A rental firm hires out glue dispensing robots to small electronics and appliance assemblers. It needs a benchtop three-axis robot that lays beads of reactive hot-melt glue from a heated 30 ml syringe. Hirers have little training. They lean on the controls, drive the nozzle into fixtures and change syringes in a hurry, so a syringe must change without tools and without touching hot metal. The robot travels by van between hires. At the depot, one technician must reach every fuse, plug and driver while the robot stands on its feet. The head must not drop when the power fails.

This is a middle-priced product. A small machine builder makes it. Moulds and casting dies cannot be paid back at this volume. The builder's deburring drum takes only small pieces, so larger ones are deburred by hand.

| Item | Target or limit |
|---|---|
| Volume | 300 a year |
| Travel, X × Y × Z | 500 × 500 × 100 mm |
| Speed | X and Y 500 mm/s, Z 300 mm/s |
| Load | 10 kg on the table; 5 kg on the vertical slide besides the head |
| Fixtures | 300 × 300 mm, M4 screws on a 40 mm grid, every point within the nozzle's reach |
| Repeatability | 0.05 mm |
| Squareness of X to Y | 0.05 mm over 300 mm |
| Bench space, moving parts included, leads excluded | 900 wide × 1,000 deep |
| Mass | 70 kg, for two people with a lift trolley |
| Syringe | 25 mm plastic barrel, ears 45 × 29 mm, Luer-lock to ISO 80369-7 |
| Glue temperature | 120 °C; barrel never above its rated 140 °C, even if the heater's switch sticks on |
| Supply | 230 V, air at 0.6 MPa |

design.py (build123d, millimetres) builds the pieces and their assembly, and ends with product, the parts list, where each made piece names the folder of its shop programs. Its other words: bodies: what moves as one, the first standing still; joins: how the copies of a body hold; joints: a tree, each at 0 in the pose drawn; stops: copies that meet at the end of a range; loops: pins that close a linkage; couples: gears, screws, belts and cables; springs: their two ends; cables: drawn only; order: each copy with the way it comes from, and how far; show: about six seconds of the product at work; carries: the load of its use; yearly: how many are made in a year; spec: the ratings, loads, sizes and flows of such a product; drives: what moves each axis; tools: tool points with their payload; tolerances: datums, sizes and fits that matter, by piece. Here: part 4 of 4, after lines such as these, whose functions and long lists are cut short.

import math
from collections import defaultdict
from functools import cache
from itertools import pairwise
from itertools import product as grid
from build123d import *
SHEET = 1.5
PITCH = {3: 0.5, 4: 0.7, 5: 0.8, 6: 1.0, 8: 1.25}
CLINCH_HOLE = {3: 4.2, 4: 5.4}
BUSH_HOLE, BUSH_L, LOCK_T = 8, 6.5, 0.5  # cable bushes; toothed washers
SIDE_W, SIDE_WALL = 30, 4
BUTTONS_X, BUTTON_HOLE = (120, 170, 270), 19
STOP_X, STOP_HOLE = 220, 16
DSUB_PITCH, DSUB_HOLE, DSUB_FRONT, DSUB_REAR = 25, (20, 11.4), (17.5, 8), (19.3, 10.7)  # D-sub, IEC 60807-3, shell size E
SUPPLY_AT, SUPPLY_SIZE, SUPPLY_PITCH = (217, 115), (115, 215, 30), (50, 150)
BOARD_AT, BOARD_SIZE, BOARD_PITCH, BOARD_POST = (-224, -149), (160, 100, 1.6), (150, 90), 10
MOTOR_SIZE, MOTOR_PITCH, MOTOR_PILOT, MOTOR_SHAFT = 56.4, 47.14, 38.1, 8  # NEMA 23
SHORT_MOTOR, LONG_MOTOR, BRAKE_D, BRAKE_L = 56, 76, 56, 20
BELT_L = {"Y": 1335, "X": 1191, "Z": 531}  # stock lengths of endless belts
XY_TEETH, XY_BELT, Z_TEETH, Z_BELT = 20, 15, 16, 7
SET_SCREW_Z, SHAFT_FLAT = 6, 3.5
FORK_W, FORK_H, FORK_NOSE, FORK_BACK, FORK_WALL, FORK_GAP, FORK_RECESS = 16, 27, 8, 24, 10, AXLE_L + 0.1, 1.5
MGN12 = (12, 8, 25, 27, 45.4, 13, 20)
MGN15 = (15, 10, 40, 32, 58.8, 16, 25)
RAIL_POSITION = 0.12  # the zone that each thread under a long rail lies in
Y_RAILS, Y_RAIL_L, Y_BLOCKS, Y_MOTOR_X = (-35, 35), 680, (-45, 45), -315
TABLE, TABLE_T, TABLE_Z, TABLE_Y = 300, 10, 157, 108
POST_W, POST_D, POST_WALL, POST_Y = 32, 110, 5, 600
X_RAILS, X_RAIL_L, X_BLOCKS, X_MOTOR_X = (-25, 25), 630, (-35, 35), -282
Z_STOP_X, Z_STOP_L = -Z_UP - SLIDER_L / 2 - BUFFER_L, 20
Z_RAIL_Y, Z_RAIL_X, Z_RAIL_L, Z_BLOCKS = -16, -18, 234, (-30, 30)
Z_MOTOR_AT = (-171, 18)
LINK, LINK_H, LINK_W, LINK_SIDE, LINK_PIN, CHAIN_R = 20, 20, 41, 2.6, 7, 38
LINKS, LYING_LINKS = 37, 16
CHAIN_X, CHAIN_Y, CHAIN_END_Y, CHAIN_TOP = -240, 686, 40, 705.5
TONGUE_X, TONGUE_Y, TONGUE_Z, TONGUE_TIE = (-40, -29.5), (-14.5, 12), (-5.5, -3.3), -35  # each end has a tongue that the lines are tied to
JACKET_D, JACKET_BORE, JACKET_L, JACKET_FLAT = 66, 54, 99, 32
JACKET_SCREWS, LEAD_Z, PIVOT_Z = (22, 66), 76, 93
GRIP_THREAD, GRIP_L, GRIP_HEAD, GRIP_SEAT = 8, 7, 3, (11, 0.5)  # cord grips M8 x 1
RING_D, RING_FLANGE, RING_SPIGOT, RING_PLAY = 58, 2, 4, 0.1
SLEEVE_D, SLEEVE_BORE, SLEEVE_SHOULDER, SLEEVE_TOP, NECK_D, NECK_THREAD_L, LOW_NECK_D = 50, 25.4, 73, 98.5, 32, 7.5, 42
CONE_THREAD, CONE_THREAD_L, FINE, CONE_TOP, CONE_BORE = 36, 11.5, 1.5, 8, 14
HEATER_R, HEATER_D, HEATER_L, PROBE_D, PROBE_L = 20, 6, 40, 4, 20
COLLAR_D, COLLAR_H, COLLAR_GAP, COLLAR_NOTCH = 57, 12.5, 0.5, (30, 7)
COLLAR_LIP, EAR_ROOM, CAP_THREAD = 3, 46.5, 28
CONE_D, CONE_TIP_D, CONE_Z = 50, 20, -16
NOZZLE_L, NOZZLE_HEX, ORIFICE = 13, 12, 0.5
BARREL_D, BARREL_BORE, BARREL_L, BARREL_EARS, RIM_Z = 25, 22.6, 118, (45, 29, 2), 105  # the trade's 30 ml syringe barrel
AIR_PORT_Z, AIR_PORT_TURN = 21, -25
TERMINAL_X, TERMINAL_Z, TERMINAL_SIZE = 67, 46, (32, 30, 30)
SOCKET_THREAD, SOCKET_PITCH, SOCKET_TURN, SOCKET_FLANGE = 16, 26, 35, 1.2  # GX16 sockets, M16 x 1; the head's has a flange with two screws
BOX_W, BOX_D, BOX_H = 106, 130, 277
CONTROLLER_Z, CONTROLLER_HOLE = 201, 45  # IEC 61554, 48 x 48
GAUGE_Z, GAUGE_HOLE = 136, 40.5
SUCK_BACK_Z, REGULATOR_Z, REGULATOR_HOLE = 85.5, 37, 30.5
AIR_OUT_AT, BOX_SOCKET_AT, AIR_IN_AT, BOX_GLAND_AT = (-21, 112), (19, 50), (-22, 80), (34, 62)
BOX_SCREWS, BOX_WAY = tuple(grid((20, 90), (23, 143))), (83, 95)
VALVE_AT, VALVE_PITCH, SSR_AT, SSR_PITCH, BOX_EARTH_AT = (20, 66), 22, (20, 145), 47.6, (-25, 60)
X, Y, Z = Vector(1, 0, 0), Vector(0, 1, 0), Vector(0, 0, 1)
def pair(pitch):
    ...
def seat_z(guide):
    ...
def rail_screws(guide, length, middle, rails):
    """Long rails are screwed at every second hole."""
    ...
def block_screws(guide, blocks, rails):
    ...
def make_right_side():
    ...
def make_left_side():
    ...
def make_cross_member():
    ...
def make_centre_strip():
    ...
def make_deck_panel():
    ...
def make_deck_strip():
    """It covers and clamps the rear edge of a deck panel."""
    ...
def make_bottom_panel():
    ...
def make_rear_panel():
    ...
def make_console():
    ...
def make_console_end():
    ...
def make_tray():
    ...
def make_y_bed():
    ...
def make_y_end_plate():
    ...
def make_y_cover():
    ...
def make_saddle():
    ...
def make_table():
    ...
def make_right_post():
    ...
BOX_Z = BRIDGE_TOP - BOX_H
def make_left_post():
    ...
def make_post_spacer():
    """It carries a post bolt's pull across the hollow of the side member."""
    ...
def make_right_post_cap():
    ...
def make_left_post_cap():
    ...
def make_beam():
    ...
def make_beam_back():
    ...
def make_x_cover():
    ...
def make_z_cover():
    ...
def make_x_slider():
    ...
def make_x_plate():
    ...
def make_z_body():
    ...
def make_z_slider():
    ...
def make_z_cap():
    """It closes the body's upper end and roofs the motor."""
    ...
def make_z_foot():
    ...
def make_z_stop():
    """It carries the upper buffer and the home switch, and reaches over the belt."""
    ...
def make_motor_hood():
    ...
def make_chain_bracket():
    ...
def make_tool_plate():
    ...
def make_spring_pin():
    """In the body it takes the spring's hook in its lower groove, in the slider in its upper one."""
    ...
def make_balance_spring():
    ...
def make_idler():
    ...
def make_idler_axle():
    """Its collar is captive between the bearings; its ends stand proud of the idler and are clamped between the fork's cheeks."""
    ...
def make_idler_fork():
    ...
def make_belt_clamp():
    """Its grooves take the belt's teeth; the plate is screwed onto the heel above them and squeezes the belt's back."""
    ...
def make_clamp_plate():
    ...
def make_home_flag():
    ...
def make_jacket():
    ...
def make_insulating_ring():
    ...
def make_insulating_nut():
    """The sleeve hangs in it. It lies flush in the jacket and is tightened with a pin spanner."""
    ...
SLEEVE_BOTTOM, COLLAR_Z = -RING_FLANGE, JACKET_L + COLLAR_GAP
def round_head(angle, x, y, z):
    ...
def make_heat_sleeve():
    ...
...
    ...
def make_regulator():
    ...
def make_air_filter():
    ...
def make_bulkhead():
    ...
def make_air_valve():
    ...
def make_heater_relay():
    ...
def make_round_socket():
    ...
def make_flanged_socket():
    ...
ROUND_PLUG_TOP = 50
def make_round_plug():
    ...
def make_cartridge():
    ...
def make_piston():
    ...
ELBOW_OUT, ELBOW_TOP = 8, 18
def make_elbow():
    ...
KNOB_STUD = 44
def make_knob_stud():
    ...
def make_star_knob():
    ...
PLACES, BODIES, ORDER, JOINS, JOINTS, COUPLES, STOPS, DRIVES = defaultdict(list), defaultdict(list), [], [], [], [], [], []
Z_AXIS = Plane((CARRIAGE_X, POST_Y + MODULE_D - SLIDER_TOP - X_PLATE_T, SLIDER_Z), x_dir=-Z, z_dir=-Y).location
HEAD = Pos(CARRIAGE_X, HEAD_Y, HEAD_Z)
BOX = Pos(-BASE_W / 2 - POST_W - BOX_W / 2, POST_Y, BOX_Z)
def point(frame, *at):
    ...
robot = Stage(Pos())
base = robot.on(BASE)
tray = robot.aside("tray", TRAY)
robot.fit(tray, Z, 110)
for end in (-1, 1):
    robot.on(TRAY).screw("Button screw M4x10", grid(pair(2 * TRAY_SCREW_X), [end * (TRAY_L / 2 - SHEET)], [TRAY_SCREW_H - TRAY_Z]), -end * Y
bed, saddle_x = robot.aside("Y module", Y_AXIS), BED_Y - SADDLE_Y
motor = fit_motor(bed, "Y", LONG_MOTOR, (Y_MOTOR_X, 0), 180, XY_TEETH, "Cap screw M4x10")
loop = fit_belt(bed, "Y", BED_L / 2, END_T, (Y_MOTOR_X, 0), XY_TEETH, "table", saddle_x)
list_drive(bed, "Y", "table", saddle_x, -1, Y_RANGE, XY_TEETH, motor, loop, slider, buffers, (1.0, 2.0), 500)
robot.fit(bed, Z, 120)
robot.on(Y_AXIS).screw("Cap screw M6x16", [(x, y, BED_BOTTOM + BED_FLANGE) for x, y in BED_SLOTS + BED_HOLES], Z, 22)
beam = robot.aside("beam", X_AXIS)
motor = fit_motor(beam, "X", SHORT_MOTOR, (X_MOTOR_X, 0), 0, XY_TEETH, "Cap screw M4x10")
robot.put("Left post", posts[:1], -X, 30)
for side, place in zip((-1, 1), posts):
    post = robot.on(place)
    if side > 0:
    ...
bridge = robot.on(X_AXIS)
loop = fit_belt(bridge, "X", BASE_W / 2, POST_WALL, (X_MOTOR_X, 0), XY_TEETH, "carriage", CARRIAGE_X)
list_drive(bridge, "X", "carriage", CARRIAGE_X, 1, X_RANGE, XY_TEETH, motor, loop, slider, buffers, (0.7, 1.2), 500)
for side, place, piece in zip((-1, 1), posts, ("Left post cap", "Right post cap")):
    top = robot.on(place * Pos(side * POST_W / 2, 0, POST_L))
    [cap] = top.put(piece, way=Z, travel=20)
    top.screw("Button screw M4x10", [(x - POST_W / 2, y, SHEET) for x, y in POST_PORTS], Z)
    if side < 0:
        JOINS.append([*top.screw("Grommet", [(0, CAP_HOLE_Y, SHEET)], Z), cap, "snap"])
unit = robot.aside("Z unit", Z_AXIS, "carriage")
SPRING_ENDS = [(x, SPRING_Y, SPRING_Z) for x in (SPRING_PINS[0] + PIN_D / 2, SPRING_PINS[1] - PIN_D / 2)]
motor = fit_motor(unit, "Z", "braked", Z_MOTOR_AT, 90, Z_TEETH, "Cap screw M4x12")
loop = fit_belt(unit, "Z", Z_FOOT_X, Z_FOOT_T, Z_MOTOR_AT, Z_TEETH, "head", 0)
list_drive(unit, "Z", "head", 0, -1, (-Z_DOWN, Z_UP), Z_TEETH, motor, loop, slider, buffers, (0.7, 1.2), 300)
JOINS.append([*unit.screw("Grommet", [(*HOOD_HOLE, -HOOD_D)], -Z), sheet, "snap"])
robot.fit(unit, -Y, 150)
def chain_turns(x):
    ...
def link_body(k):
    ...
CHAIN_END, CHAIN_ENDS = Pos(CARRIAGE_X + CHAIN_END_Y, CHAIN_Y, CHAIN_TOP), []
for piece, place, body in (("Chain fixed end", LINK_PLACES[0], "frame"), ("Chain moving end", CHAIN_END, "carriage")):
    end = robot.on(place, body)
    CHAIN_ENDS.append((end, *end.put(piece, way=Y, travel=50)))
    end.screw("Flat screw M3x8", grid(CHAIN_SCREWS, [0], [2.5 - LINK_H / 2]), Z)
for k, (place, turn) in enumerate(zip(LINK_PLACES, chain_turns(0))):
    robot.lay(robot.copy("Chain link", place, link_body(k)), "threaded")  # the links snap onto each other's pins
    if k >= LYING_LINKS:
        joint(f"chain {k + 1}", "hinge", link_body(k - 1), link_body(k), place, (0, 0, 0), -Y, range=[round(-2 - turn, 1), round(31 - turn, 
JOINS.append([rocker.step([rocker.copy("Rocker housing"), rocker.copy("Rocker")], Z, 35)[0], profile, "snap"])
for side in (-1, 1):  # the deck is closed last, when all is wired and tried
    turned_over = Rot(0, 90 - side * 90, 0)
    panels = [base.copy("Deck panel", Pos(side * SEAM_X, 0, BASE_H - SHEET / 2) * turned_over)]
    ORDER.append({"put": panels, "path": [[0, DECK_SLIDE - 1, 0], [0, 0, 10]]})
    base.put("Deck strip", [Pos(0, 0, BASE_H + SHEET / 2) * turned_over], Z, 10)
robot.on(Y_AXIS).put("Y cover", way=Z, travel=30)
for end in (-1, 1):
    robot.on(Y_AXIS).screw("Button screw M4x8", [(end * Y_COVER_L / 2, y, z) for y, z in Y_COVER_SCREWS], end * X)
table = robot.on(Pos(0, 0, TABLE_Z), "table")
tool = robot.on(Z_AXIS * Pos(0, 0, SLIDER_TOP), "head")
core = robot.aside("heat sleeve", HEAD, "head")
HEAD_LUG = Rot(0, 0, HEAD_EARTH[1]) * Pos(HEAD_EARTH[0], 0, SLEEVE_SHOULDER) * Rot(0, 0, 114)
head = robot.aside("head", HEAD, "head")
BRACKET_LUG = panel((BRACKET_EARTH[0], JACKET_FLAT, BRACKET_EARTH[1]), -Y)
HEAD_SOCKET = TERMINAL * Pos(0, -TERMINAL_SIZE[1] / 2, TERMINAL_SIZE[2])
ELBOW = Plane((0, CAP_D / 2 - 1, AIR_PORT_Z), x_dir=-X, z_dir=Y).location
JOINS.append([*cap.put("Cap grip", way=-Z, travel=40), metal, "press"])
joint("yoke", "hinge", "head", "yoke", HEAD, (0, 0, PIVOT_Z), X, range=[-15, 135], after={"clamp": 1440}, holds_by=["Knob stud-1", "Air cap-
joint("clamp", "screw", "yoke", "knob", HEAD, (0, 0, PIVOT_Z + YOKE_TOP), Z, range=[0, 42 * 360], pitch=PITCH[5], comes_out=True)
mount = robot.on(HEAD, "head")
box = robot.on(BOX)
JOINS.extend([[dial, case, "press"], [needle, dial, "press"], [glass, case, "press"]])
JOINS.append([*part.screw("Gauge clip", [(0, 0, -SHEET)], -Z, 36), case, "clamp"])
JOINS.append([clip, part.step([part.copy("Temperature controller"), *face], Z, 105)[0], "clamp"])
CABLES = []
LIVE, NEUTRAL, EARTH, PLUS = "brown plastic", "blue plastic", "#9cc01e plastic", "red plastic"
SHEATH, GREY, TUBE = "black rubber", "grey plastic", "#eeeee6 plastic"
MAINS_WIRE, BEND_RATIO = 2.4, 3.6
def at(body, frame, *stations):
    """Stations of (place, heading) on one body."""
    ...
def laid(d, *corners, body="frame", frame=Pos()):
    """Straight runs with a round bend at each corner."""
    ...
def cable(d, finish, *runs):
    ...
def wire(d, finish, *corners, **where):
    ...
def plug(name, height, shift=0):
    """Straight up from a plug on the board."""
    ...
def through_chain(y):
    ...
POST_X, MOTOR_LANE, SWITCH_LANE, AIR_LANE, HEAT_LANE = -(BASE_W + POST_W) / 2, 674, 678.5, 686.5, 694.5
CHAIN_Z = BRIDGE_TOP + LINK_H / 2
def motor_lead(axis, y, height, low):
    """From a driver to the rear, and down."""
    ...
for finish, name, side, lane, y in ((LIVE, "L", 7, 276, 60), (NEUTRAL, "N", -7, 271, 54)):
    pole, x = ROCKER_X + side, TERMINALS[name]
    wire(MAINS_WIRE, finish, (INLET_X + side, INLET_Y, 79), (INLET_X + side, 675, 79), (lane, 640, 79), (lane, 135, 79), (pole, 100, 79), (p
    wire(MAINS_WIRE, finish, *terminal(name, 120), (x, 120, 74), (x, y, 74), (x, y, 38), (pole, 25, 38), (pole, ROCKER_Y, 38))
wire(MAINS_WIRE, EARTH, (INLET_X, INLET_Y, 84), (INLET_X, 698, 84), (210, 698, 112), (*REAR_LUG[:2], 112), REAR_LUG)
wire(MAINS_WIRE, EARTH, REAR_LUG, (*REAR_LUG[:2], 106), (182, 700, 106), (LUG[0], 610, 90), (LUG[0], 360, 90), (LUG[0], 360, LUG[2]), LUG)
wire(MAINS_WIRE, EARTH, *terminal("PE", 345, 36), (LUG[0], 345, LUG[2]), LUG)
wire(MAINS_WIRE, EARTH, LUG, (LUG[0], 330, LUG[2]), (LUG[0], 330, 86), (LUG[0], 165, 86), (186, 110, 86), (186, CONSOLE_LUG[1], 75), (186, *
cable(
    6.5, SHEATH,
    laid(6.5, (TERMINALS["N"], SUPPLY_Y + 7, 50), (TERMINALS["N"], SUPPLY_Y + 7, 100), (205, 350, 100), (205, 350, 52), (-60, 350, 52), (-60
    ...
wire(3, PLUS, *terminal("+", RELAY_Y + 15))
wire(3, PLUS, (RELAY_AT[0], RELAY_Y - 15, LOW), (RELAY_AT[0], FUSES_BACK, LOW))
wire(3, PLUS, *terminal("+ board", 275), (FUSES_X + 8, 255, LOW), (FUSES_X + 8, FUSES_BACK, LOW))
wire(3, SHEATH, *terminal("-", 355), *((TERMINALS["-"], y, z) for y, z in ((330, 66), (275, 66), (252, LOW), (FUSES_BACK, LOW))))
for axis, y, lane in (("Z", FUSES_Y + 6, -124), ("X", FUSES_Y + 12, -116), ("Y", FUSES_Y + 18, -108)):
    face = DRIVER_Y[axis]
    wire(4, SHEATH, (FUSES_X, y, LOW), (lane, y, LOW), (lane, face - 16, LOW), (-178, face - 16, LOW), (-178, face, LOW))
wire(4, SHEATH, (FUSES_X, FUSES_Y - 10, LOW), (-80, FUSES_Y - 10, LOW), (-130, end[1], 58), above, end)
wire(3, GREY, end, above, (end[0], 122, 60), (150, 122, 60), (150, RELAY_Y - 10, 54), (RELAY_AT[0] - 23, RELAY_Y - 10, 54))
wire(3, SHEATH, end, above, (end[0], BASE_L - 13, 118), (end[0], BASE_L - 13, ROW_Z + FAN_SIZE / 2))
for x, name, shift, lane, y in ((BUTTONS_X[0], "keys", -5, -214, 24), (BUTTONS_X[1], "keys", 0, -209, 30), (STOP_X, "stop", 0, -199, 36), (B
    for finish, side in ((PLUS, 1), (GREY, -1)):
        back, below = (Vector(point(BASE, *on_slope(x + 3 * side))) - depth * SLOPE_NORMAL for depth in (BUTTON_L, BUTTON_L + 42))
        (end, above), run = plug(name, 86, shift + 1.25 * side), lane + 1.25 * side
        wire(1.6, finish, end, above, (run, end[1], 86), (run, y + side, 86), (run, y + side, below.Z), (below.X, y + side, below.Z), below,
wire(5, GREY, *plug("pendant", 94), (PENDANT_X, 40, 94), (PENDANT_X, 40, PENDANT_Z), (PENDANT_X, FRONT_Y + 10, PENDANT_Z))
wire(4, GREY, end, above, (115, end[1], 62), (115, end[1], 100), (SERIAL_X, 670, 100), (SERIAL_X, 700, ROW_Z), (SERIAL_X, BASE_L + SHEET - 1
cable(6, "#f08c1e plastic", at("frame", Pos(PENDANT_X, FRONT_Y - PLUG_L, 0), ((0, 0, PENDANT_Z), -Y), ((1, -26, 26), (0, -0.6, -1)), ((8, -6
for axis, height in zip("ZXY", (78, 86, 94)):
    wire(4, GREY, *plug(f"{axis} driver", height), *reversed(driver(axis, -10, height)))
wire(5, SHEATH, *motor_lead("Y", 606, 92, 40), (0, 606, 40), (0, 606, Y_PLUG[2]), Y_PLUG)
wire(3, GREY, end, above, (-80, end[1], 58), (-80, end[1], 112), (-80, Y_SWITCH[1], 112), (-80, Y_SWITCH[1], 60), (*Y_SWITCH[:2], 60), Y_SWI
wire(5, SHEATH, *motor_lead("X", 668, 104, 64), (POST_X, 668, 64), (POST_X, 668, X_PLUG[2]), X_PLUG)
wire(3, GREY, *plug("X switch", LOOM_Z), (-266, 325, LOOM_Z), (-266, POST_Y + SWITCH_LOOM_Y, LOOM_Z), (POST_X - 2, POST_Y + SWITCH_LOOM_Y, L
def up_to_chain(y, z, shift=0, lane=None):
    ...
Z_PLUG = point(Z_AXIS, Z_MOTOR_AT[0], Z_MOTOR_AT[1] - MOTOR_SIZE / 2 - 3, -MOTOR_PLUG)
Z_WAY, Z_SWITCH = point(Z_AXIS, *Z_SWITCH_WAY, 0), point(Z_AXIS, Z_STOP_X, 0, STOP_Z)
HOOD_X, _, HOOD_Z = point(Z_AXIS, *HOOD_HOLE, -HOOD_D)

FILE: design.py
cable(
    5, SHEATH, laid(5, *motor_lead("Z", MOTOR_LANE, 116, 64), *up_to_chain(MOTOR_LANE, 64)), through_chain(MOTOR_LANE),
    laid(5, (-243, MOTOR_LANE, CHAIN_TOP), (HOOD_X + 2, MOTOR_LANE + 3, HOOD_Z), (HOOD_X + 2, 640, HOOD_Z), (-280, *Z_PLUG[1:]), Z_PLUG, body="carriage"),
)
cable(
    3, GREY,
    laid(3, *plug("Z switch", 74), (-247, SWITCH_LANE, 74), (-280, SWITCH_LANE, 66), *up_to_chain(SWITCH_LANE, 66)),
    through_chain(SWITCH_LANE),
    laid(3, (-243, SWITCH_LANE, CHAIN_TOP), (HOOD_X - 2.5, SWITCH_LANE + 3, HOOD_Z), (HOOD_X - 2.5, 640, HOOD_Z + 1), (Z_WAY[0], 600, Z_WAY[2]), (Z_WAY[0], 548, Z_WAY[2]),
         (*Z_SWITCH[:2], Z_WAY[2]), Z_SWITCH, body="carriage"),
)
BRAKE_LANE, BRAKE_LEAD = 681.8, point(Z_AXIS, Z_MOTOR_AT[0], Z_MOTOR_AT[1] - BRAKE_D / 2, -SHORT_MOTOR - 8)
cable(
    3, GREY,
    laid(3, *plug("brake", 80), (-238, 677.4, 80), (-280, 677.4, 71), *up_to_chain(677.4, 71, 3, BRAKE_LANE)),
    through_chain(BRAKE_LANE),
    laid(3, (-243, BRAKE_LANE, CHAIN_TOP), (HOOD_X - 1, BRAKE_LANE + 3, HOOD_Z - 3.2), (HOOD_X - 1, BRAKE_LEAD[1], HOOD_Z - 3.2), (HOOD_X - 1, *BRAKE_LEAD[1:]), BRAKE_LEAD, body="carriage"),
)

# Control box
WAY_Y, WAY_Z = POST_Y + BOX_WAY[0], BOX_Z + BOX_WAY[1]
COIL = point(BOX, VALVE_AT[0], BOX_D - SHEET - 23, BOX_WAY[1])
wire(4, GREY, *plug("box", 88), (-236, 330, 88), (-236, 671, 88), (-260, 671, 85), (-280, 671, 74), (-330, 671, 74), (-330, WAY_Y, WAY_Z), (COIL[0], WAY_Y, WAY_Z), COIL)
FRONTS, BACK, PINS_Z, BOX_LUG = BOX_D - SHEET - 23, 100, BOX_H - 10, (BOX_EARTH_AT[0], BOX_D - SHEET - 2.2 - LOCK_T, BOX_EARTH_AT[1] + 17)
ALARM_X, ALARM_IN_Z, ALARM_OUT_Z = 16, CONTROLLER_Z + 5, CONTROLLER_Z + 13  # terminals of the controller's alarm contact
for d, finish, *corners in (
    (MAINS_WIRE, LIVE, (35.3, 61, 4), (35.3, 61, 125), (35.3, FRONTS, 125)),
    (MAINS_WIRE, LIVE, (35, FRONTS, 131), (35, 92, 131), (35, 92, 186), (35, 115, 186), (12, 115, 186), (12, BACK, 186)),
    (MAINS_WIRE, LIVE, (5, FRONTS, 125), (5, 85, 125), (42, 75, 150), (42, 75, ALARM_IN_Z), (42, 115, ALARM_IN_Z), (ALARM_X, 115, ALARM_IN_Z), (ALARM_X, BACK, ALARM_IN_Z)),
    (MAINS_WIRE, LIVE, (ALARM_X, BACK, ALARM_OUT_Z), (ALARM_X, 115, ALARM_OUT_Z), (22, 115, 250), (22, 50, 250), (22, 50, PINS_Z)),
    (MAINS_WIRE, NEUTRAL, (32.7, 61, 4), (28, 61, 192), (28, 115, 192), (4, 115, 192), (4, BACK, 192)),
    (MAINS_WIRE, NEUTRAL, (4, BACK, 200), (4, 112, 200), (4, 112, 240), (19, 53, 240), (19, 53, PINS_Z)),
    (MAINS_WIRE, EARTH, (34, 63.5, 4), (34, 63.5, 110), (BOX_LUG[0], 95, 110), (*BOX_LUG[:2], 110), BOX_LUG),
    (MAINS_WIRE, EARTH, BOX_LUG, (*BOX_LUG[:2], 88), (-32, 124, 120), (-32, 50, 250), (16, 50, 250), (16, 50, PINS_Z)),
    (3, "white plastic", (-8, BACK, 211), (-8, 113, 211), (-8, 113, 234), (19, 47, 234), (19, 47, PINS_Z)),
    (3, GREY, (-15, BACK, 186), (-15, 114, 186), (-15, 114, 160), (-2.5, 114, 160)),
    (4, TUBE, (*AIR_IN_AT, 54), (*AIR_IN_AT, 72), (8, 80, 72), (8, 80, 40), (8, 52, 40)),
    (4, TUBE, (15, 52, 25), (15, 72, 25), (25, 85, 48), (25, FRONTS, 48)),
    (4, TUBE, (-15, 42, 57), (-15, 42, 95), (0, 52, 112), (0, 52, GAUGE_Z), (0, 34, GAUGE_Z)),
    (4, TUBE, (0, 20, 57), (0, 20, SUCK_BACK_Z - 11)),
    (4, TUBE, (12, FRONTS, 82), (12, 70, 82), (0, 50, SUCK_BACK_Z), (0, 32, SUCK_BACK_Z)),
    (4, TUBE, (5, 112, 70), (-40, 112, 70), (-40, 112, 215), (*AIR_OUT_AT, 242), (*AIR_OUT_AT, BOX_H - 20)),
):
    wire(d, finish, *corners, frame=BOX)
cable(
    6, "#d6d488 plastic", at("frame", BOX, ((*AIR_IN_AT, 0), -Z), ((*AIR_IN_AT, -10), -Z)),
    at("frame", Pos(), ((-456, 680, 179), (-0.3, -0.05, -1)), ((-495, 662, 56), (-0.35, -0.15, -1)), ((-540, 670, 3), (-1, 0.5, 0)), ((-580, 700, 3), (-1, 0.9, 0))),
)

# Head
TIES = (Plane((-351, 575, 583), x_dir=X, z_dir=(0, -0.65, -0.75)).location, Plane((-334, 505, 494), x_dir=(2, 0.2, 1), z_dir=(0.55, -0.5, -1)).location)
cable(
    7, SHEATH, at("frame", BOX, ((*BOX_SOCKET_AT, BOX_H + ROUND_PLUG_TOP), Z)),
    at("frame", Pos(), ((-383, 675, 650), (0.25, 1, 0)), ((-371, 699, 622), (0.35, 0, -1)), ((-325, HEAT_LANE, CHAIN_Z + 1), X), ((CHAIN_X - 20, HEAT_LANE, CHAIN_Z), X)),
    through_chain(HEAT_LANE),
    at("carriage", Pos(), ((-290, HEAT_LANE, CHAIN_TOP), -X), ((-345, 650, 663), (-0.25, -0.7, -0.65))),
    *(at("carriage", tie, ((-3.2, 0, 0), Z)) for tie in TIES),
    at("head", Pos(), ((-294, 482, 453), (1, -0.15, 0)), ((-258, 478, 470), (1, -0.1, 0.5)), ((-215, 476, 480), X), ((-171, 475, 436), -Z)),
    at("head", HEAD * HEAD_SOCKET, ((0, 0, ROUND_PLUG_TOP), -Z)),
)
AIR_PORT = HEAD * Pos(0, 0, RIM_Z) * Rot(0, 0, AIR_PORT_TURN) * ELBOW
cable(
    6, TUBE, at("frame", BOX, ((*AIR_OUT_AT, BOX_H + 1), Z), ((*AIR_OUT_AT, BOX_H + 12), Z)),
    at("frame", Pos(), ((-436, 712, 674), Z), ((-400, 708, 727), X), ((-352, 697, 662), (0.5, -0.15, -1)), ((-321, 688, 608), (0.7, -0.05, -0.7)), ((CHAIN_X + TONGUE_TIE - 2, AIR_LANE, CHAIN_Z), X)),
    through_chain(AIR_LANE),
    at("carriage", Pos(), ((-280, AIR_LANE, CHAIN_TOP - 1), (-1, 0, -0.1)), ((-337, 640, 651), (-0.3, -0.7, -0.65))),
    *(at("carriage", tie, ((3.3, 0, 0), Z)) for tie in TIES),
    at("head", Pos(), ((-300, 497, 452), (0.8, -0.05, -0.6)), ((-247, 496, 433), X), ((-203, 497, 452), (0.55, -0.05, 0.85)), ((-196, 474, 466), (-0.15, -1, 0)), ((-203, 454, 450), (-0.5, 0, -1)), ((-221, 472, 412), (-0.35, 0.4, -1))),
    at("head", AIR_PORT, ((0, ELBOW_TOP + 4, ELBOW_OUT), -Y), ((0, ELBOW_TOP - 11, ELBOW_OUT), -Y)),
)
LEAD_Y, LEAD_END = JACKET_FLAT + TERMINAL_LEAD_Y, JACKET_D / 2 - GRIP_SEAT[1] - GRIP_L
cable(5, SHEATH, at(
    "head", HEAD, ((TERMINAL_X, LEAD_Y, TERMINAL_Z + 20), -Z), ((TERMINAL_X, LEAD_Y, TERMINAL_Z - 2), -Z), ((50, 6, 6), (-0.55, -0.85, 0)),
    ((45, -15, 30), Z), ((51, -6, 57), (0.1, 0.3, 1)), ((JACKET_D / 2 + 2, 0, LEAD_Z), -X), ((LEAD_END, 0, LEAD_Z), -X),
))


def round_neck(finish, height, start, end):
    """A wire over the sleeve's shoulder, from one (angle, radius) to another; without a start it comes from the lead."""
    first, last = start[0] if start else 0, end[0]
    sense = 1 if last > first else -1
    begin = (round_head(first, start[1], 0, SLEEVE_SHOULDER), Z) if start else ((LEAD_END, sense, LEAD_Z + (height - 83) / 5), -X)
    middle = [(round_head(a, 21, 0, height), round_head(a, 0, sense, 0)) for a in range(first + 30 * sense, last - 29 * sense, 30 * sense)]
    cable(1.2, finish, at("head", HEAD, begin, *middle, (round_head(last, end[1], 0, SLEEVE_SHOULDER), -Z)))


INNER, OUTER = HEATER_R - 1, HEATER_R + 1
for finish, height, start, end in (
    (LIVE, 85, None, (90, OUTER)), (LIVE, 82, (90, INNER), (0, INNER)), (LIVE, 82, (90, INNER), (180, INNER)),
    (NEUTRAL, 83, None, (0, OUTER)), (NEUTRAL, 88, None, (-180, OUTER)), (PLUS, 81, None, (-90, OUTER)), ("white plastic", 83, None, (-90, INNER)),
):
    round_neck(finish, height, start, end)
cable(
    1.6, EARTH, at("head", HEAD, ((LEAD_END, 0, LEAD_Z + 1.2), -X), (round_head(35, 24, 0, 89), round_head(35, 0, 1, 0)), (round_head(108, 23, 0, 83), -Z)),
    at("head", HEAD * HEAD_LUG, ((17, 0, 2.2 + LOCK_T), -X)),
)
cable(1.6, EARTH, at("head", HEAD * BRACKET_LUG, ((15.5, 0, 2.2 + LOCK_T), X), ((20.5, 0, 7.7), Z), ((15.5, 0, 12.7), -X), ((10.5, 5.5, 15), Y)))
for tie in TIES:
    robot.lay(robot.copy("Cable tie", tie, "carriage"), "tied")
for end, name in CHAIN_ENDS:
    JOINS.append([end.lay(end.copy("Chain tie", Pos(TONGUE_TIE, 0, 0)), "tied"), name, "tie"])

# Pieces

WHITE, DECK_GREY, SILVER, GOLD, BLACK = "#e4e6eb paint", "#cfd6dc paint", "#c3c8cd anodised aluminium", "#cf8c12 anodised aluminium", "black plastic"
PROFILE, PLATE, STEEL = "aluminium 6063-T6", "aluminium 6061-T6", "steel DC01"


def thread(male, d, start, end, pitch=None):
    ends = [[0, 0, at] if isinstance(at, (int, float)) else list(at) for at in (start, end)]
    return {"male": male, "d": d, "pitch": pitch or PITCH[d], "from": ends[0], "to": ends[1]}


def made(material, finish, *names, **more):
    return {name: {"folder": name.lower().replace(" ", "_"), "material": material, "finish": finish, **more} for name in names}


def bought(what, material, finish, grams=None, threads=None):
    return {"bought": what, "material": material, "finish": finish, **({"grams": grams} if grams else {}), **({"threads": threads} if threads else {})}


def block_threads(guide):
    return [thread(False, 3, (x, y, guide[5]), (x, y, guide[5] - 4)) for x, y in block_screws(guide, [0], [0])]


def rail_tolerances(guide, length, rails):
    """A long rail's threads are drilled in the set-up that mills its seat, and keep their places over its whole length."""
    return {"general": "ISO 2768-mK", "features": [{"at": [x, y, seat_z(guide) - 4], "position": RAIL_POSITION} for x, y in rail_screws(guide, length, 0, rails)]}


SCREWS = {"Cap screw": "ISO4762", "Button screw": "ISO7380", "Flat screw": "ISO10642", "Set screw": "ISO4026", "Nut": "ISO4032", "Washer": "ISO7089", "Clinch nut": "CLINCH"}
MOTOR_56, MOTOR_76 = "stepper motor NEMA 23, 56 long, 1.2 N m, 2.8 A", "stepper motor NEMA 23, 76 long, 2.0 N m, 3 A, with fixed lead 0.6 m"
MOTOR_BRAKED = f"{MOTOR_56}, with flat power-off brake 24 V 7 W, 1.5 N m"
GUIDE_12, GUIDE_15, CHAIN = "linear guide MGN12H", "linear guide MGN15H", "drag chain 15 x 30 R38 with snap-open bars"
BUTTON, STOP, ROCKER = "push button 19 mm 24 V", "emergency stop button 16 mm, latching, 24 V 3 A", "rocker switch KCD4 two-pole 250 V 16 A"
CONTROLLER, GAUGE = "PID temperature controller 48 x 48 for Pt100, 230 V 3 W, with latching alarm contact 250 V 3 A", "panel pressure gauge 40 mm, 1 MPa"
REGULATOR, SUCK_BACK, STAR = "air regulator AR2000, 0.05 to 0.85 MPa", "suck-back needle valve with ejector", "star knob 30 with stud M5"
CARTRIDGE = "hot-melt syringe 30 ml with piston, Luer-lock, heat-stabilised barrel for 140 C"
HUB_THREADS = [thread(False, 4, tuple(way * HUB_D / 2 + Z * SET_SCREW_Z), tuple(way * MOTOR_SHAFT / 2 + Z * SET_SCREW_Z)) for way in (X, Y)]

PIECES = {
    **made(PROFILE, WHITE, "Left side", "Right side", "Console", "Left post", "Right post", "Beam", "X cover", "Z body", "Z cover"),
    **made(PROFILE, DECK_GREY, "Centre strip"),
    **made(PROFILE, SILVER, "Y bed", "X slider", "Z slider"),
    **made(PLATE, SILVER, "Cross member", "Y end plate", "Saddle", "Table", "Z stop", "Idler", "Belt clamp"),
    **made(PLATE, SILVER, "Idler fork", threads=[thread(False, 5, (FORK_BACK, 0, 0), (FORK_BACK - FORK_WALL, 0, 0)), thread(False, 4, -FORK_GAP / 2, -FORK_H / 2)]),
    **made(PLATE, WHITE, "X plate", "Z cap", "Z foot"),
    **made(PLATE, "#d2d3d8 paint", "Tool plate"),
    **made(PLATE, GOLD, "Jacket", "Yoke", "Head bracket", "Terminal box"),

    **made(PLATE, GOLD, "Air cap", threads=[thread(True, CAP_THREAD, 0, CAP_BOSS - CAP_RELIEF, 1)]),
    **made(PLATE, GOLD, "Heat sleeve", threads=[thread(True, NECK_D, SLEEVE_TOP, SLEEVE_TOP - NECK_THREAD_L, FINE), thread(False, CONE_THREAD, SLEEVE_BOTTOM, SLEEVE_BOTTOM + CONE_THREAD_L, FINE)]),
    **made(PLATE, GOLD, "Collar", threads=[thread(False, CAP_THREAD, COLLAR_H, COLLAR_NOTCH[1], 1)]),
    **made(PLATE, GOLD, "Nozzle cone", threads=[thread(True, CONE_THREAD, CONE_TOP, SLEEVE_BOTTOM + 3, FINE)]),
    **made("brass C360", "brass", "Nozzle"),
    **made(STEEL, WHITE, "Console end", "Rear panel", "Deck strip", "Bottom panel", "Left post cap", "Right post cap", "Beam back", "Motor hood", "Chain bracket", "Control box", "Box lid"),
    **made(STEEL, DECK_GREY, "Deck panel", "Y cover"),
    **made(STEEL, "zinc steel", "Tray", "Home flag"),
    **made("aluminium 5052-H32", SILVER, "Clamp plate"),
    **made("stainless steel 303", "stainless steel", "Idler axle", "Spring pin", "Post spacer"),
    **made("spring steel", "steel", "Balance spring"),
    **made("glass-epoxy laminate G-11", "#dedcd2 plastic", "Insulating nut", threads=[thread(False, NECK_D, -RING_FLANGE, RING_SPIGOT, FINE)]),
    **made("glass-epoxy laminate G-11", "#dedcd2 plastic", "Insulating ring"),
    **made("phenolic laminate", "#dedcd2 plastic", "Insulating block", "Cap grip"),
    **made("FR4", "green plastic", "Controller board"),
    **{name: {"bought": f"{SCREWS[kind]} {size}", "finish": "zinc steel"} for name in PLACES for kind, _, size in [name.rpartition(" ")] if kind in SCREWS},
    "Thin nut M5": {"bought": "ISO4035 M5"},
    "Thin nut M12": {"bought": "ISO4035 M12x1.5"},
    "Standoff": {"bought": "STANDOFF M3x10"},
    "Earth stud": {"bought": "STUD M4x12"},
    "Dowel": {"bought": "ISO2338 4x12"},
    "Pivot pin": {"bought": "ISO2338 6x16"},
    "Inner ring": {"bought": "BEARING 688"},
    "Outer ring": {"bought": "BEARING 688"},
    "Gland": {"bought": "GLAND M12", "finish": BLACK},
    "Cap seal": {"bought": "ORING 19x2", "material": "rubber FKM"},
    "Motor 56": bought(MOTOR_56, "steel", "black paint", 500),
    "Rotor 56": bought(MOTOR_56, "steel", "steel", 220),
    "Motor braked": bought(MOTOR_BRAKED, "steel", "black paint", 500),
    "Rotor braked": bought(MOTOR_BRAKED, "steel", "steel", 220),
    "Brake": bought(MOTOR_BRAKED, "steel", "steel", 260),
    "Motor 76": bought(MOTOR_76, "steel", "black paint", 710),
    "Rotor 76": bought(MOTOR_76, "steel", "steel", 340),
    "Pulley 20": bought("timing pulley HTD 3M, 20 teeth, bore 8", "aluminium", "aluminium", threads=HUB_THREADS),
    "Pulley 16": bought("timing pulley HTD 3M, 16 teeth, bore 8", "aluminium", "aluminium", threads=HUB_THREADS),
    "Y belt": bought(f"timing belt HTD {BELT_L['Y']}-3M-{XY_BELT}, corded polyurethane", "rubber", "black rubber"),
    "X belt": bought(f"timing belt HTD {BELT_L['X']}-3M-{XY_BELT}, corded polyurethane", "rubber", "black rubber"),
    "Z belt": bought(f"timing belt HTD {BELT_L['Z']}-3M-{Z_BELT}, corded polyurethane, breaking load over 400 N", "rubber", "black rubber"),
    "Y rail": bought(GUIDE_15, "steel", "steel"),
    "Z rail": bought(GUIDE_15, "steel", "steel"),
    "X rail": bought(GUIDE_12, "steel", "steel"),
    "Block 15": bought(GUIDE_15, "steel", "steel", 92, block_threads(MGN15)),
    "Block 12": bought(GUIDE_12, "steel", "steel", 54, block_threads(MGN12)),
    "Buffer": bought("stop bolt M4, 8 x 16, with urethane tip", "steel", "blackened steel", threads=[thread(True, 4, 0, -5)]),
    "Home switch": bought("slotted photoelectric switch 24 V NPN", "PC", BLACK),
    "Chain link": bought(CHAIN, "PA6", "#26262b plastic"),
    "Chain fixed end": bought(CHAIN, "PA6", "#26262b plastic"),
    "Chain moving end": bought(CHAIN, "PA6", "#26262b plastic"),
    "Cable bush": bought("cable bush 8 x 6.5", "rubber EPDM", "black rubber"),
    "Cord grip": bought("cord grip M8 x 1 for 4 to 5 mm, 150 C", "silicone", "black rubber", threads=[thread(True, GRIP_THREAD, 0, -GRIP_L, 1)]),
    "Cable sleeve 20": bought("cable bush 8 x 20", "rubber", "black rubber"),
    "Cable sleeve 35": bought("cable bush 8 x 35", "rubber", "black rubber"),
    "Toothed washer": bought("toothed lock washer M4, DIN 6798", "steel", "zinc steel"),
    "Toothed washer M3": bought("toothed lock washer M3, DIN 6798", "steel", "zinc steel"),
    "Cable tie": bought("cable tie 3 x 100", "PA6", "white plastic"),
    "Chain tie": bought("cable tie 3 x 150", "PA6", BLACK),
    "Grommet": bought("cable grommet 14 x 10", "rubber", "black rubber"),
    "Foot": bought("rubber foot 40 with stud M8", "rubber", "black rubber", threads=[thread(True, 8, 0, 16)]),
    "Power supply": bought("enclosed power supply 230 V to 24 V 350 W", "aluminium", "aluminium", 760, [thread(False, 4, (x, y, 0), (x, y, 6)) for x, y in grid(*map(pair, SUPPLY_PITCH))]),
    "Stepper driver": bought("microstep driver DM542, 24 V 4.2 A, with plug-in terminals", "ABS", BLACK, 280),
    "Stop relay": bought("power relay two-pole 30 A, coil 24 V", "PBT-GF30 V0", "#2f5fa8 plastic", 70),
    "Fuse block": bought("blade fuse block 32 V, four ways with negative bus, fuses 3 x 5 A and 2 A", "PA6 V0", BLACK, 70),
    "Earth lug": bought("ring terminal M4", "copper", "tin"),
    "Fan": bought("fan 60 x 25, 24 V 2 W", "PBT-GF30 V0", BLACK, 55),
    "Mains inlet": bought("mains inlet IEC C14 with fuse 250 V 4 A", "PA6 V0", BLACK, 20),
    "D-sub socket": bought("socket D-sub 9", "steel", "nickel", 8),
    "Jack post": bought("jack post M3 for D-sub", "brass", "nickel", threads=[thread(True, 3, 0, -7), thread(False, 3, 5, 0.5)]),
    "Pendant plug": bought("moulded plug D-sub 9 of the pendant's lead", "PVC", "#f08c1e plastic", threads=[thread(True, 3, (x, 0, 6), (x, 0, 2.5)) for x in pair(DSUB_PITCH)]),
    "Button housing": bought(BUTTON, "stainless steel", "chrome", 18, [thread(True, BUTTON_HOLE, 0, -22, 1)]),
    "Button face": bought(BUTTON, "stainless steel", "stainless steel"),
    "Button nut": bought("panel nut M19 x 1", "brass", "nickel", threads=[thread(False, BUTTON_HOLE, 0, 3.5, 1)]),
    "Stop switch": bought(STOP, "PA6", "#d9962a plastic", threads=[thread(True, STOP_HOLE, 0, -14, 1)]),
    "Stop mushroom": bought(STOP, "PC", "#b01c1c plastic"),
    "Stop nut": bought("panel nut M16 x 1", "PA6", BLACK, threads=[thread(False, STOP_HOLE, 0, 3.5, 1)]),
    "Rocker housing": bought(ROCKER, "PA6 V0", BLACK),
    "Rocker": bought(ROCKER, "PC", "#9c1c22 plastic"),
    "Temperature controller": bought(CONTROLLER, "ABS V0", BLACK, 170),
    "Display": bought(CONTROLLER, "PC", "#77777f plastic"),
    "Key": bought(CONTROLLER, "PC", "#d8ab94 plastic"),
    "Controller clip": bought("mounting clip 48 x 48", "ABS", "white plastic"),
    "Gauge case": bought(GAUGE, "steel", "chrome", 70),
    "Gauge dial": bought(GAUGE, "aluminium", "white paint"),
    "Gauge needle": bought(GAUGE, "aluminium", "black paint"),
    "Gauge glass": bought(GAUGE, "acrylic", "clear"),
    "Gauge clip": bought("mounting clip 40", "steel", "zinc steel"),
    "Suck-back valve": bought(SUCK_BACK, "aluminium", "aluminium", threads=[thread(True, 12, -SHEET, 8, 1)]),
    "Suck-back knob": bought(SUCK_BACK, "ABS", BLACK),
    "Regulator": bought(REGULATOR, "aluminium", "grey paint", 190, [thread(True, 30, -SHEET, 10, FINE)]),
    "Regulator knob": bought(REGULATOR, "ABS", BLACK),
    "Regulator ring": bought("panel ring M30 x 1.5", "ABS", "#b82a28 plastic", threads=[thread(False, 30, 0, 7, FINE)]),
    "Air filter": bought("bulkhead air filter 5 micron for 6 mm tube", "PC", "grey plastic", threads=[thread(True, 12, -SHEET, 8, 1)]),
    "Bulkhead": bought("push-in bulkhead union 6 to 4 mm", "brass", "nickel", threads=[thread(True, 12, 0, -20, 1)]),
    "Fitting nut": bought("panel nut M12 x 1", "brass", "nickel", threads=[thread(False, 12, 0, 3.5, 1)]),
    "Air valve": bought("solenoid valve 3/2, 24 V 3 W", "aluminium", "aluminium", 110, [thread(False, 4, (0, y, 0), (0, y, -9)) for y in pair(VALVE_PITCH)]),
    "Heater relay": bought("solid-state relay 230 V 10 A", "PBT-GF30 V0", BLACK, 100),
    "Round outlet": bought("panel connector GX16, 250 V 5 A, 5 shrouded contacts", "zinc", "nickel", 12, [thread(True, SOCKET_THREAD, 0, -10, 1), thread(True, SOCKET_THREAD, 9, 2, 1)]),
    "Round socket": bought("flanged panel connector GX16, 250 V 5 A, 5 pins", "zinc", "nickel", 12, [thread(True, SOCKET_THREAD, 9, 2, 1)]),
    "Socket nut": bought("panel nut M16 x 1", "brass", "nickel", threads=[thread(False, SOCKET_THREAD, 0, 3.5, 1)]),
    **{
        name: bought(f"moulded plug GX16 with coupling ring, 5 {contacts}", "PVC", BLACK, threads=[thread(False, SOCKET_THREAD, 4, 9, 1)])
        for name, contacts in (("Round plug", "pins"), ("Round coupler", "shrouded contacts"))
    },
    "Heater": bought("cartridge heater 6 x 40, 230 V 100 W", "stainless steel", "stainless steel"),
    "Temperature probe": bought("temperature sensor Pt100, 4 x 20", "stainless steel", "stainless steel"),
    "Thermal fuse": bought("thermal fuse 172 C, holding 147 C, 250 V 10 A, insulated in a sheath 6 x 20", "stainless steel", "stainless steel"),
    "Cartridge": bought(CARTRIDGE, "PP", "white plastic"),
    "Piston": bought(CARTRIDGE, "PTFE", "white plastic"),
    "Elbow": bought("push-in elbow M5 for 6 mm tube, all metal with FKM seal, 150 C", "brass", "nickel", threads=[thread(True, 5, 0, -4)]),
    "Knob stud": bought(STAR, "steel", "zinc steel", threads=[thread(True, 5, 0, -KNOB_STUD)]),
    "Star knob": bought(STAR, "bakelite", BLACK),
}

SHOW, ARCH_HINGES = [], (LINKS - 7, LINKS - 4)


def travel(start, end, seconds):
    runs = max(1, math.ceil(abs(end[0] - start[0]) / LINK))
    for k in range(1, runs + 1):
        here = [a + (b - a) * k / runs for a, b in zip(start, end)]
        turns = [now - drawn for now, drawn in zip(chain_turns(here[0]), chain_turns(0))]
        chain = {f"chain {n + 1}": round(turns[n], 3) for n in range(LYING_LINKS, LINKS) if n not in ARCH_HINGES}
        SHOW.append({"move": {**dict(zip("XYZ", here)), **chain}, "seconds": round(seconds / runs, 3), "steady": runs > 1})


BEAD = ((0, 0, 0), (0, 0, 60), (180, 290, 60), (180, 290, -28.5), (300, 290, -28.5), (300, 410, -28.5), (180, 410, -28.5), (180, 290, -28.5), (180, 290, 60), (0, 0, 60), (0, 0, 0))
for (start, end), seconds in zip(pairwise(BEAD), (0.4, 1.2, 0.5, 0.6, 0.6, 0.6, 0.6, 0.5, 1.2, 0.4)):
    travel(start, end, seconds)

if __name__ == "__main__":
    assembly = Compound(children=[
        *[place * make_left_side() for place in PLACES["Left side"]],  # Left side
        *[place * make_right_side() for place in PLACES["Right side"]],  # Right side
        *[place * make_console() for place in PLACES["Console"]],  # Console
        *[place * make_left_post() for place in PLACES["Left post"]],  # Left post
        *[place * make_right_post() for place in PLACES["Right post"]],  # Right post
        *[place * make_beam() for place in PLACES["Beam"]],  # Beam
        *[place * make_x_cover() for place in PLACES["X cover"]],  # X cover
        *[place * make_z_body() for place in PLACES["Z body"]],  # Z body
        *[place * make_z_cover() for place in PLACES["Z cover"]],  # Z cover
        *[place * make_centre_strip() for place in PLACES["Centre strip"]],  # Centre strip
        *[place * make_y_bed() for place in PLACES["Y bed"]],  # Y bed
        *[place * make_x_slider() for place in PLACES["X slider"]],  # X slider
        *[place * make_z_slider() for place in PLACES["Z slider"]],  # Z slider
        *[place * make_cross_member() for place in PLACES["Cross member"]],  # Cross member
        *[place * make_y_end_plate() for place in PLACES["Y end plate"]],  # Y end plate
        *[place * make_saddle() for place in PLACES["Saddle"]],  # Saddle
        *[place * make_table() for place in PLACES["Table"]],  # Table
        *[place * make_z_stop() for place in PLACES["Z stop"]],  # Z stop
        *[place * make_idler() for place in PLACES["Idler"]],  # Idler
        *[place * make_belt_clamp() for place in PLACES["Belt clamp"]],  # Belt clamp
        *[place * make_idler_fork() for place in PLACES["Idler fork"]],  # Idler fork
        *[place * make_x_plate() for place in PLACES["X plate"]],  # X plate
        *[place * make_z_cap() for place in PLACES["Z cap"]],  # Z cap
        *[place * make_z_foot() for place in PLACES["Z foot"]],  # Z foot
        *[place * make_tool_plate() for place in PLACES["Tool plate"]],  # Tool plate
        *[place * make_jacket() for place in PLACES["Jacket"]],  # Jacket
        *[place * make_air_cap() for place in PLACES["Air cap"]],  # Air cap
        *[place * make_yoke() for place in PLACES["Yoke"]],  # Yoke
        *[place * make_head_bracket() for place in PLACES["Head bracket"]],  # Head bracket
        *[place * make_terminal_box() for place in PLACES["Terminal box"]],  # Terminal box
        *[place * make_heat_sleeve() for place in PLACES["Heat sleeve"]],  # Heat sleeve
        *[place * make_collar() for place in PLACES["Collar"]],  # Collar
        *[place * make_nozzle_cone() for place in PLACES["Nozzle cone"]],  # Nozzle cone
        *[place * make_nozzle() for place in PLACES["Nozzle"]],  # Nozzle
        *[place * make_console_end() for place in PLACES["Console end"]],  # Console end
        *[place * make_rear_panel() for place in PLACES["Rear panel"]],  # Rear panel
        *[place * make_deck_strip() for place in PLACES["Deck strip"]],  # Deck strip
        *[place * make_bottom_panel() for place in PLACES["Bottom panel"]],  # Bottom panel
        *[place * make_left_post_cap() for place in PLACES["Left post cap"]],  # Left post cap
        *[place * make_right_post_cap() for place in PLACES["Right post cap"]],  # Right post cap
        *[place * make_beam_back() for place in PLACES["Beam back"]],  # Beam back
        *[place * make_motor_hood() for place in PLACES["Motor hood"]],  # Motor hood
        *[place * make_chain_bracket() for place in PLACES["Chain bracket"]],  # Chain bracket
        *[place * make_control_box() for place in PLACES["Control box"]],  # Control box
        *[place * make_box_lid() for place in PLACES["Box lid"]],  # Box lid
        *[place * make_deck_panel() for place in PLACES["Deck panel"]],  # Deck panel
        *[place * make_tray() for place in PLACES["Tray"]],  # Tray
        *[place * make_home_flag() for place in PLACES["Home flag"]],  # Home flag
        *[place * make_y_cover() for place in PLACES["Y cover"]],  # Y cover
        *[place * make_clamp_plate() for place in PLACES["Clamp plate"]],  # Clamp plate
        *[place * make_idler_axle() for place in PLACES["Idler axle"]],  # Idler axle
        *[place * make_spring_pin() for place in PLACES["Spring pin"]],  # Spring pin
        *[place * make_post_spacer() for place in PLACES["Post spacer"]],  # Post spacer
        *[place * make_balance_spring() for place in PLACES["Balance spring"]],  # Balance spring
        *[place * make_insulating_ring() for place in PLACES["Insulating ring"]],  # Insulating ring
        *[place * make_insulating_nut() for place in PLACES["Insulating nut"]],  # Insulating nut
        *[place * make_insulating_block() for place in PLACES["Insulating block"]],  # Insulating block
        *[place * make_cap_grip() for place in PLACES["Cap grip"]],  # Cap grip
        *[place * make_controller_board() for place in PLACES["Controller board"]],  # Controller board
        *[place * make_cap_screw(6, 20) for place in PLACES["Cap screw M6x20"]],  # Cap screw M6x20
        *[place * make_clinch_nut(4, 7.9, 2) for place in PLACES["Clinch nut M4"]],  # Clinch nut M4
        *[place * make_nut(4, 7, 3.2) for place in PLACES["Nut M4"]],  # Nut M4
        *[place * make_button_screw(4, 6) for place in PLACES["Button screw M4x6"]],  # Button screw M4x6
        *[place * make_cap_screw(4, 8) for place in PLACES["Cap screw M4x8"]],  # Cap screw M4x8
        *[place * make_button_screw(3, 8) for place in PLACES["Button screw M3x8"]],  # Button screw M3x8
        *[place * make_button_screw(4, 10) for place in PLACES["Button screw M4x10"]],  # Button screw M4x10
        *[place * make_cap_screw(3, 12) for place in PLACES["Cap screw M3x12"]],  # Cap screw M3x12
        *[place * make_set_screw(4, 5) for place in PLACES["Set screw M4x5"]],  # Set screw M4x5
        *[place * make_cap_screw(4, 10) for place in PLACES["Cap screw M4x10"]],  # Cap screw M4x10
        *[place * make_cap_screw(5, 16) for place in PLACES["Cap screw M5x16"]],  # Cap screw M5x16
        *[place * make_button_screw(5, 30) for place in PLACES["Button screw M5x30"]],  # Button screw M5x30
        *[place * make_nut(5, 8, 4.7) for place in PLACES["Nut M5"]],  # Nut M5
        *[place * make_cap_screw(3, 10) for place in PLACES["Cap screw M3x10"]],  # Cap screw M3x10
        *[place * make_button_screw(3, 6) for place in PLACES["Button screw M3x6"]],  # Button screw M3x6
        *[place * make_cap_screw(3, 8) for place in PLACES["Cap screw M3x8"]],  # Cap screw M3x8
        *[place * make_cap_screw(6, 16) for place in PLACES["Cap screw M6x16"]],  # Cap screw M6x16
        *[place * make_cap_screw(8, 45) for place in PLACES["Cap screw M8x45"]],  # Cap screw M8x45
        *[place * make_ring(8.4, 16, 1.6) for place in PLACES["Washer M8"]],  # Washer M8
        *[place * make_nut(8, 13, 6.8) for place in PLACES["Nut M8"]],  # Nut M8
        *[place * make_cap_screw(8, 25) for place in PLACES["Cap screw M8x25"]],  # Cap screw M8x25
        *[place * make_cap_screw(4, 16) for place in PLACES["Cap screw M4x16"]],  # Cap screw M4x16
        *[place * make_cap_screw(4, 12) for place in PLACES["Cap screw M4x12"]],  # Cap screw M4x12
        *[place * make_cap_screw(3, 25) for place in PLACES["Cap screw M3x25"]],  # Cap screw M3x25
        *[place * make_cap_screw(5, 20) for place in PLACES["Cap screw M5x20"]],  # Cap screw M5x20
        *[place * make_flat_screw(3, 8) for place in PLACES["Flat screw M3x8"]],  # Flat screw M3x8
        *[place * make_nut(3, 5.5, 2.4) for place in PLACES["Nut M3"]],  # Nut M3
        *[place * make_cap_screw(5, 12) for place in PLACES["Cap screw M5x12"]],  # Cap screw M5x12
        *[place * make_button_screw(4, 8) for place in PLACES["Button screw M4x8"]],  # Button screw M4x8
        *[place * make_button_screw(4, 30) for place in PLACES["Button screw M4x30"]],  # Button screw M4x30
        *[place * make_button_screw(4, 25) for place in PLACES["Button screw M4x25"]],  # Button screw M4x25
        *[place * make_set_screw(3, 6) for place in PLACES["Set screw M3x6"]],  # Set screw M3x6
        *[place * make_set_screw(4, 10) for place in PLACES["Set screw M4x10"]],  # Set screw M4x10
        *[place * make_cap_screw(4, 25) for place in PLACES["Cap screw M4x25"]],  # Cap screw M4x25
        *[place * make_button_screw(5, 8) for place in PLACES["Button screw M5x8"]],  # Button screw M5x8
        *[place * make_clinch_nut(3, 6.3, 1.5) for place in PLACES["Clinch nut M3"]],  # Clinch nut M3
        *[place * make_nut(5, 8, 2.7) for place in PLACES["Thin nut M5"]],  # Thin nut M5
        *[place * make_nut(12, 18, 6) for place in PLACES["Thin nut M12"]],  # Thin nut M12
        *[place * make_ring(3, CLINCH_HOLE[3], BOARD_POST) for place in PLACES["Standoff"]],  # Standoff
        *[place * make_stud() for place in PLACES["Earth stud"]],  # Earth stud
        *[place * make_pin(4, 12) for place in PLACES["Dowel"]],  # Dowel
        *[place * make_pin(6, 16) for place in PLACES["Pivot pin"]],  # Pivot pin
        *[place * make_inner_ring() for place in PLACES["Inner ring"]],  # Inner ring
        *[place * make_outer_ring() for place in PLACES["Outer ring"]],  # Outer ring
        *[place * make_gland() for place in PLACES["Gland"]],  # Gland
        *[place * make_o_ring(CAP_SEAL_D, SEAL_CORD) for place in PLACES["Cap seal"]],  # Cap seal
        *[place * make_motor(SHORT_MOTOR) for place in PLACES["Motor 56"]],  # Motor 56
        *[place * make_rotor(SHORT_MOTOR) for place in PLACES["Rotor 56"]],  # Rotor 56
        *[place * make_motor(SHORT_MOTOR) for place in PLACES["Motor braked"]],  # Motor braked
        *[place * make_rotor(SHORT_MOTOR) for place in PLACES["Rotor braked"]],  # Rotor braked
        *[place * make_brake() for place in PLACES["Brake"]],  # Brake
        *[place * make_motor(LONG_MOTOR) for place in PLACES["Motor 76"]],  # Motor 76
        *[place * make_rotor(LONG_MOTOR) for place in PLACES["Rotor 76"]],  # Rotor 76
        *[place * make_pulley(XY_TEETH, XY_BELT) for place in PLACES["Pulley 20"]],  # Pulley 20
        *[place * make_pulley(Z_TEETH, XY_BELT) for place in PLACES["Pulley 16"]],  # Pulley 16
        *[place * make_belt("Y", (Y_MOTOR_X, 0), XY_TEETH, XY_BELT) for place in PLACES["Y belt"]],  # Y belt
        *[place * make_belt("X", (X_MOTOR_X, 0), XY_TEETH, XY_BELT) for place in PLACES["X belt"]],  # X belt
        *[place * make_belt("Z", Z_MOTOR_AT, Z_TEETH, Z_BELT) for place in PLACES["Z belt"]],  # Z belt
        *[place * make_rail(MGN15, Y_RAIL_L) for place in PLACES["Y rail"]],  # Y rail
        *[place * make_rail(MGN15, Z_RAIL_L) for place in PLACES["Z rail"]],  # Z rail
        *[place * make_rail(MGN12, X_RAIL_L) for place in PLACES["X rail"]],  # X rail
        *[place * make_guide_block(MGN15) for place in PLACES["Block 15"]],  # Block 15
        *[place * make_guide_block(MGN12) for place in PLACES["Block 12"]],  # Block 12
        *[place * make_buffer() for place in PLACES["Buffer"]],  # Buffer
        *[place * make_home_switch() for place in PLACES["Home switch"]],  # Home switch
        *[place * make_chain_link() for place in PLACES["Chain link"]],  # Chain link
        *[place * make_chain_end(False) for place in PLACES["Chain fixed end"]],  # Chain fixed end
        *[place * make_chain_end(True) for place in PLACES["Chain moving end"]],  # Chain moving end
        *[place * make_bush(BUSH_L) for place in PLACES["Cable bush"]],  # Cable bush
        *[place * make_cord_grip() for place in PLACES["Cord grip"]],  # Cord grip
        *[place * make_bush(Z_STOP_L) for place in PLACES["Cable sleeve 20"]],  # Cable sleeve 20
        *[place * make_bush(SIDE_W + POST_WALL) for place in PLACES["Cable sleeve 35"]],  # Cable sleeve 35
        *[place * make_ring(4.3, 8, LOCK_T) for place in PLACES["Toothed washer"]],  # Toothed washer
        *[place * make_ring(3.2, 6, LOCK_T) for place in PLACES["Toothed washer M3"]],  # Toothed washer M3
        *[place * make_cable_tie() for place in PLACES["Cable tie"]],  # Cable tie
        *[place * make_chain_tie() for place in PLACES["Chain tie"]],  # Chain tie
        *[place * make_grommet() for place in PLACES["Grommet"]],  # Grommet
        *[place * make_foot() for place in PLACES["Foot"]],  # Foot
        *[place * make_power_supply() for place in PLACES["Power supply"]],  # Power supply
        *[place * make_driver() for place in PLACES["Stepper driver"]],  # Stepper driver
        *[place * make_relay() for place in PLACES["Stop relay"]],  # Stop relay
        *[place * make_fuse_block() for place in PLACES["Fuse block"]],  # Fuse block
        *[place * make_earth_lug() for place in PLACES["Earth lug"]],  # Earth lug
        *[place * make_fan() for place in PLACES["Fan"]],  # Fan
        *[place * make_mains_inlet() for place in PLACES["Mains inlet"]],  # Mains inlet
        *[place * make_dsub_socket() for place in PLACES["D-sub socket"]],  # D-sub socket
        *[place * make_jack_post() for place in PLACES["Jack post"]],  # Jack post
        *[place * make_pendant_plug() for place in PLACES["Pendant plug"]],  # Pendant plug

        *[place * make_button_housing() for place in PLACES["Button housing"]],  # Button housing
        *[place * make_button_face() for place in PLACES["Button face"]],  # Button face
        *[place * make_nut(BUTTON_HOLE, 22, 3.5) for place in PLACES["Button nut"]],  # Button nut
        *[place * make_stop_switch() for place in PLACES["Stop switch"]],  # Stop switch
        *[place * make_stop_mushroom() for place in PLACES["Stop mushroom"]],  # Stop mushroom
        *[place * make_nut(STOP_HOLE, 19, 3.5) for place in PLACES["Stop nut"]],  # Stop nut
        *[place * make_rocker_housing() for place in PLACES["Rocker housing"]],  # Rocker housing
        *[place * make_rocker() for place in PLACES["Rocker"]],  # Rocker
        *[place * make_temperature_controller() for place in PLACES["Temperature controller"]],  # Temperature controller
        *[place * make_display() for place in PLACES["Display"]],  # Display
        *[place * make_key() for place in PLACES["Key"]],  # Key
        *[place * make_controller_clip() for place in PLACES["Controller clip"]],  # Controller clip
        *[place * make_gauge_case() for place in PLACES["Gauge case"]],  # Gauge case
        *[place * make_gauge_dial() for place in PLACES["Gauge dial"]],  # Gauge dial
        *[place * make_gauge_needle() for place in PLACES["Gauge needle"]],  # Gauge needle
        *[place * make_gauge_glass() for place in PLACES["Gauge glass"]],  # Gauge glass
        *[place * make_ring(40, 46, 8) for place in PLACES["Gauge clip"]],  # Gauge clip
        *[place * make_suck_back_valve() for place in PLACES["Suck-back valve"]],  # Suck-back valve
        *[place * make_knob(11, 8, 20, 12) for place in PLACES["Suck-back knob"]],  # Suck-back knob
        *[place * make_regulator() for place in PLACES["Regulator"]],  # Regulator
        *[place * make_knob(26, 18, 40, 16) for place in PLACES["Regulator knob"]],  # Regulator knob
        *[place * make_ring(30, 37, 7) for place in PLACES["Regulator ring"]],  # Regulator ring
        *[place * make_air_filter() for place in PLACES["Air filter"]],  # Air filter
        *[place * make_bulkhead() for place in PLACES["Bulkhead"]],  # Bulkhead
        *[place * make_nut(12, 14, 3.5) for place in PLACES["Fitting nut"]],  # Fitting nut
        *[place * make_air_valve() for place in PLACES["Air valve"]],  # Air valve
        *[place * make_heater_relay() for place in PLACES["Heater relay"]],  # Heater relay
        *[place * make_round_socket() for place in PLACES["Round outlet"]],  # Round outlet
        *[place * make_flanged_socket() for place in PLACES["Round socket"]],  # Round socket
        *[place * make_nut(SOCKET_THREAD, 19, 3.5) for place in PLACES["Socket nut"]],  # Socket nut
        *[place * make_round_plug() for place in PLACES["Round plug"]],  # Round plug
        *[place * make_round_plug() for place in PLACES["Round coupler"]],  # Round coupler
        *[place * make_pin(HEATER_D - 0.04, HEATER_L) for place in PLACES["Heater"]],  # Heater
        *[place * make_pin(PROBE_D - 0.04, PROBE_L) for place in PLACES["Temperature probe"]],  # Temperature probe
        *[place * make_pin(HEATER_D - 0.04, PROBE_L) for place in PLACES["Thermal fuse"]],  # Thermal fuse
        *[place * make_cartridge() for place in PLACES["Cartridge"]],  # Cartridge
        *[place * make_piston() for place in PLACES["Piston"]],  # Piston
        *[place * make_elbow() for place in PLACES["Elbow"]],  # Elbow
        *[place * make_knob_stud() for place in PLACES["Knob stud"]],  # Knob stud
        *[place * make_star_knob() for place in PLACES["Star knob"]],  # Star knob
    ])

product = {
    "name": "Benchtop three-axis glue dispensing robot",
    "yearly": 300,
    "pieces": PIECES,
    "bodies": dict(BODIES),
    "joins": JOINS,
    "joints": sorted(JOINTS, key=lambda j: ("Y", "X", "Z", j["name"]).index(j["name"])),
    "stops": STOPS,
    "couples": COUPLES,
    "loops": [{"between": [link_body(LINKS - 1), "carriage"], "at": point(CHAIN_END, 0, 0, 0), "axis": [0, 1, 0]}],
    "springs": [{"copy": "Balance spring-1", "from": ["carriage", point(Z_AXIS, *SPRING_ENDS[0])], "to": ["head", point(Z_AXIS, *SPRING_ENDS[1])]}],
    "drives": DRIVES,
    "tools": [{"on": "Nozzle-1", "at": point(HEAD, 0, 0, CONE_Z - NOZZLE_L), "payload_kg": 5}, {"on": "Table-1", "at": [0, TABLE_Y, TABLE_Z + TABLE_T], "payload_kg": 10}],
    "carries": [{"on": ["Table-1"], "newtons": 100}],
    "tolerances": {"Y bed": rail_tolerances(MGN15, Y_RAIL_L, Y_RAILS), "Beam": rail_tolerances(MGN12, X_RAIL_L, X_RAILS)},
    "cables": CABLES,
    "order": ORDER,
    "show": SHOW,
    "spec": {
        "grams": 55000, "volts": 230, "watts": 560, "hot": {"Heater-1": 125, "Heater-2": 125},
        "flows": [{"of": "hot-melt glue", "bar": 6, "in": point(HEAD, 0, 0, 40), "out": point(HEAD, 0, 0, CONE_Z - NOZZLE_L + 1), "bore": ORIFICE}],
    },
}
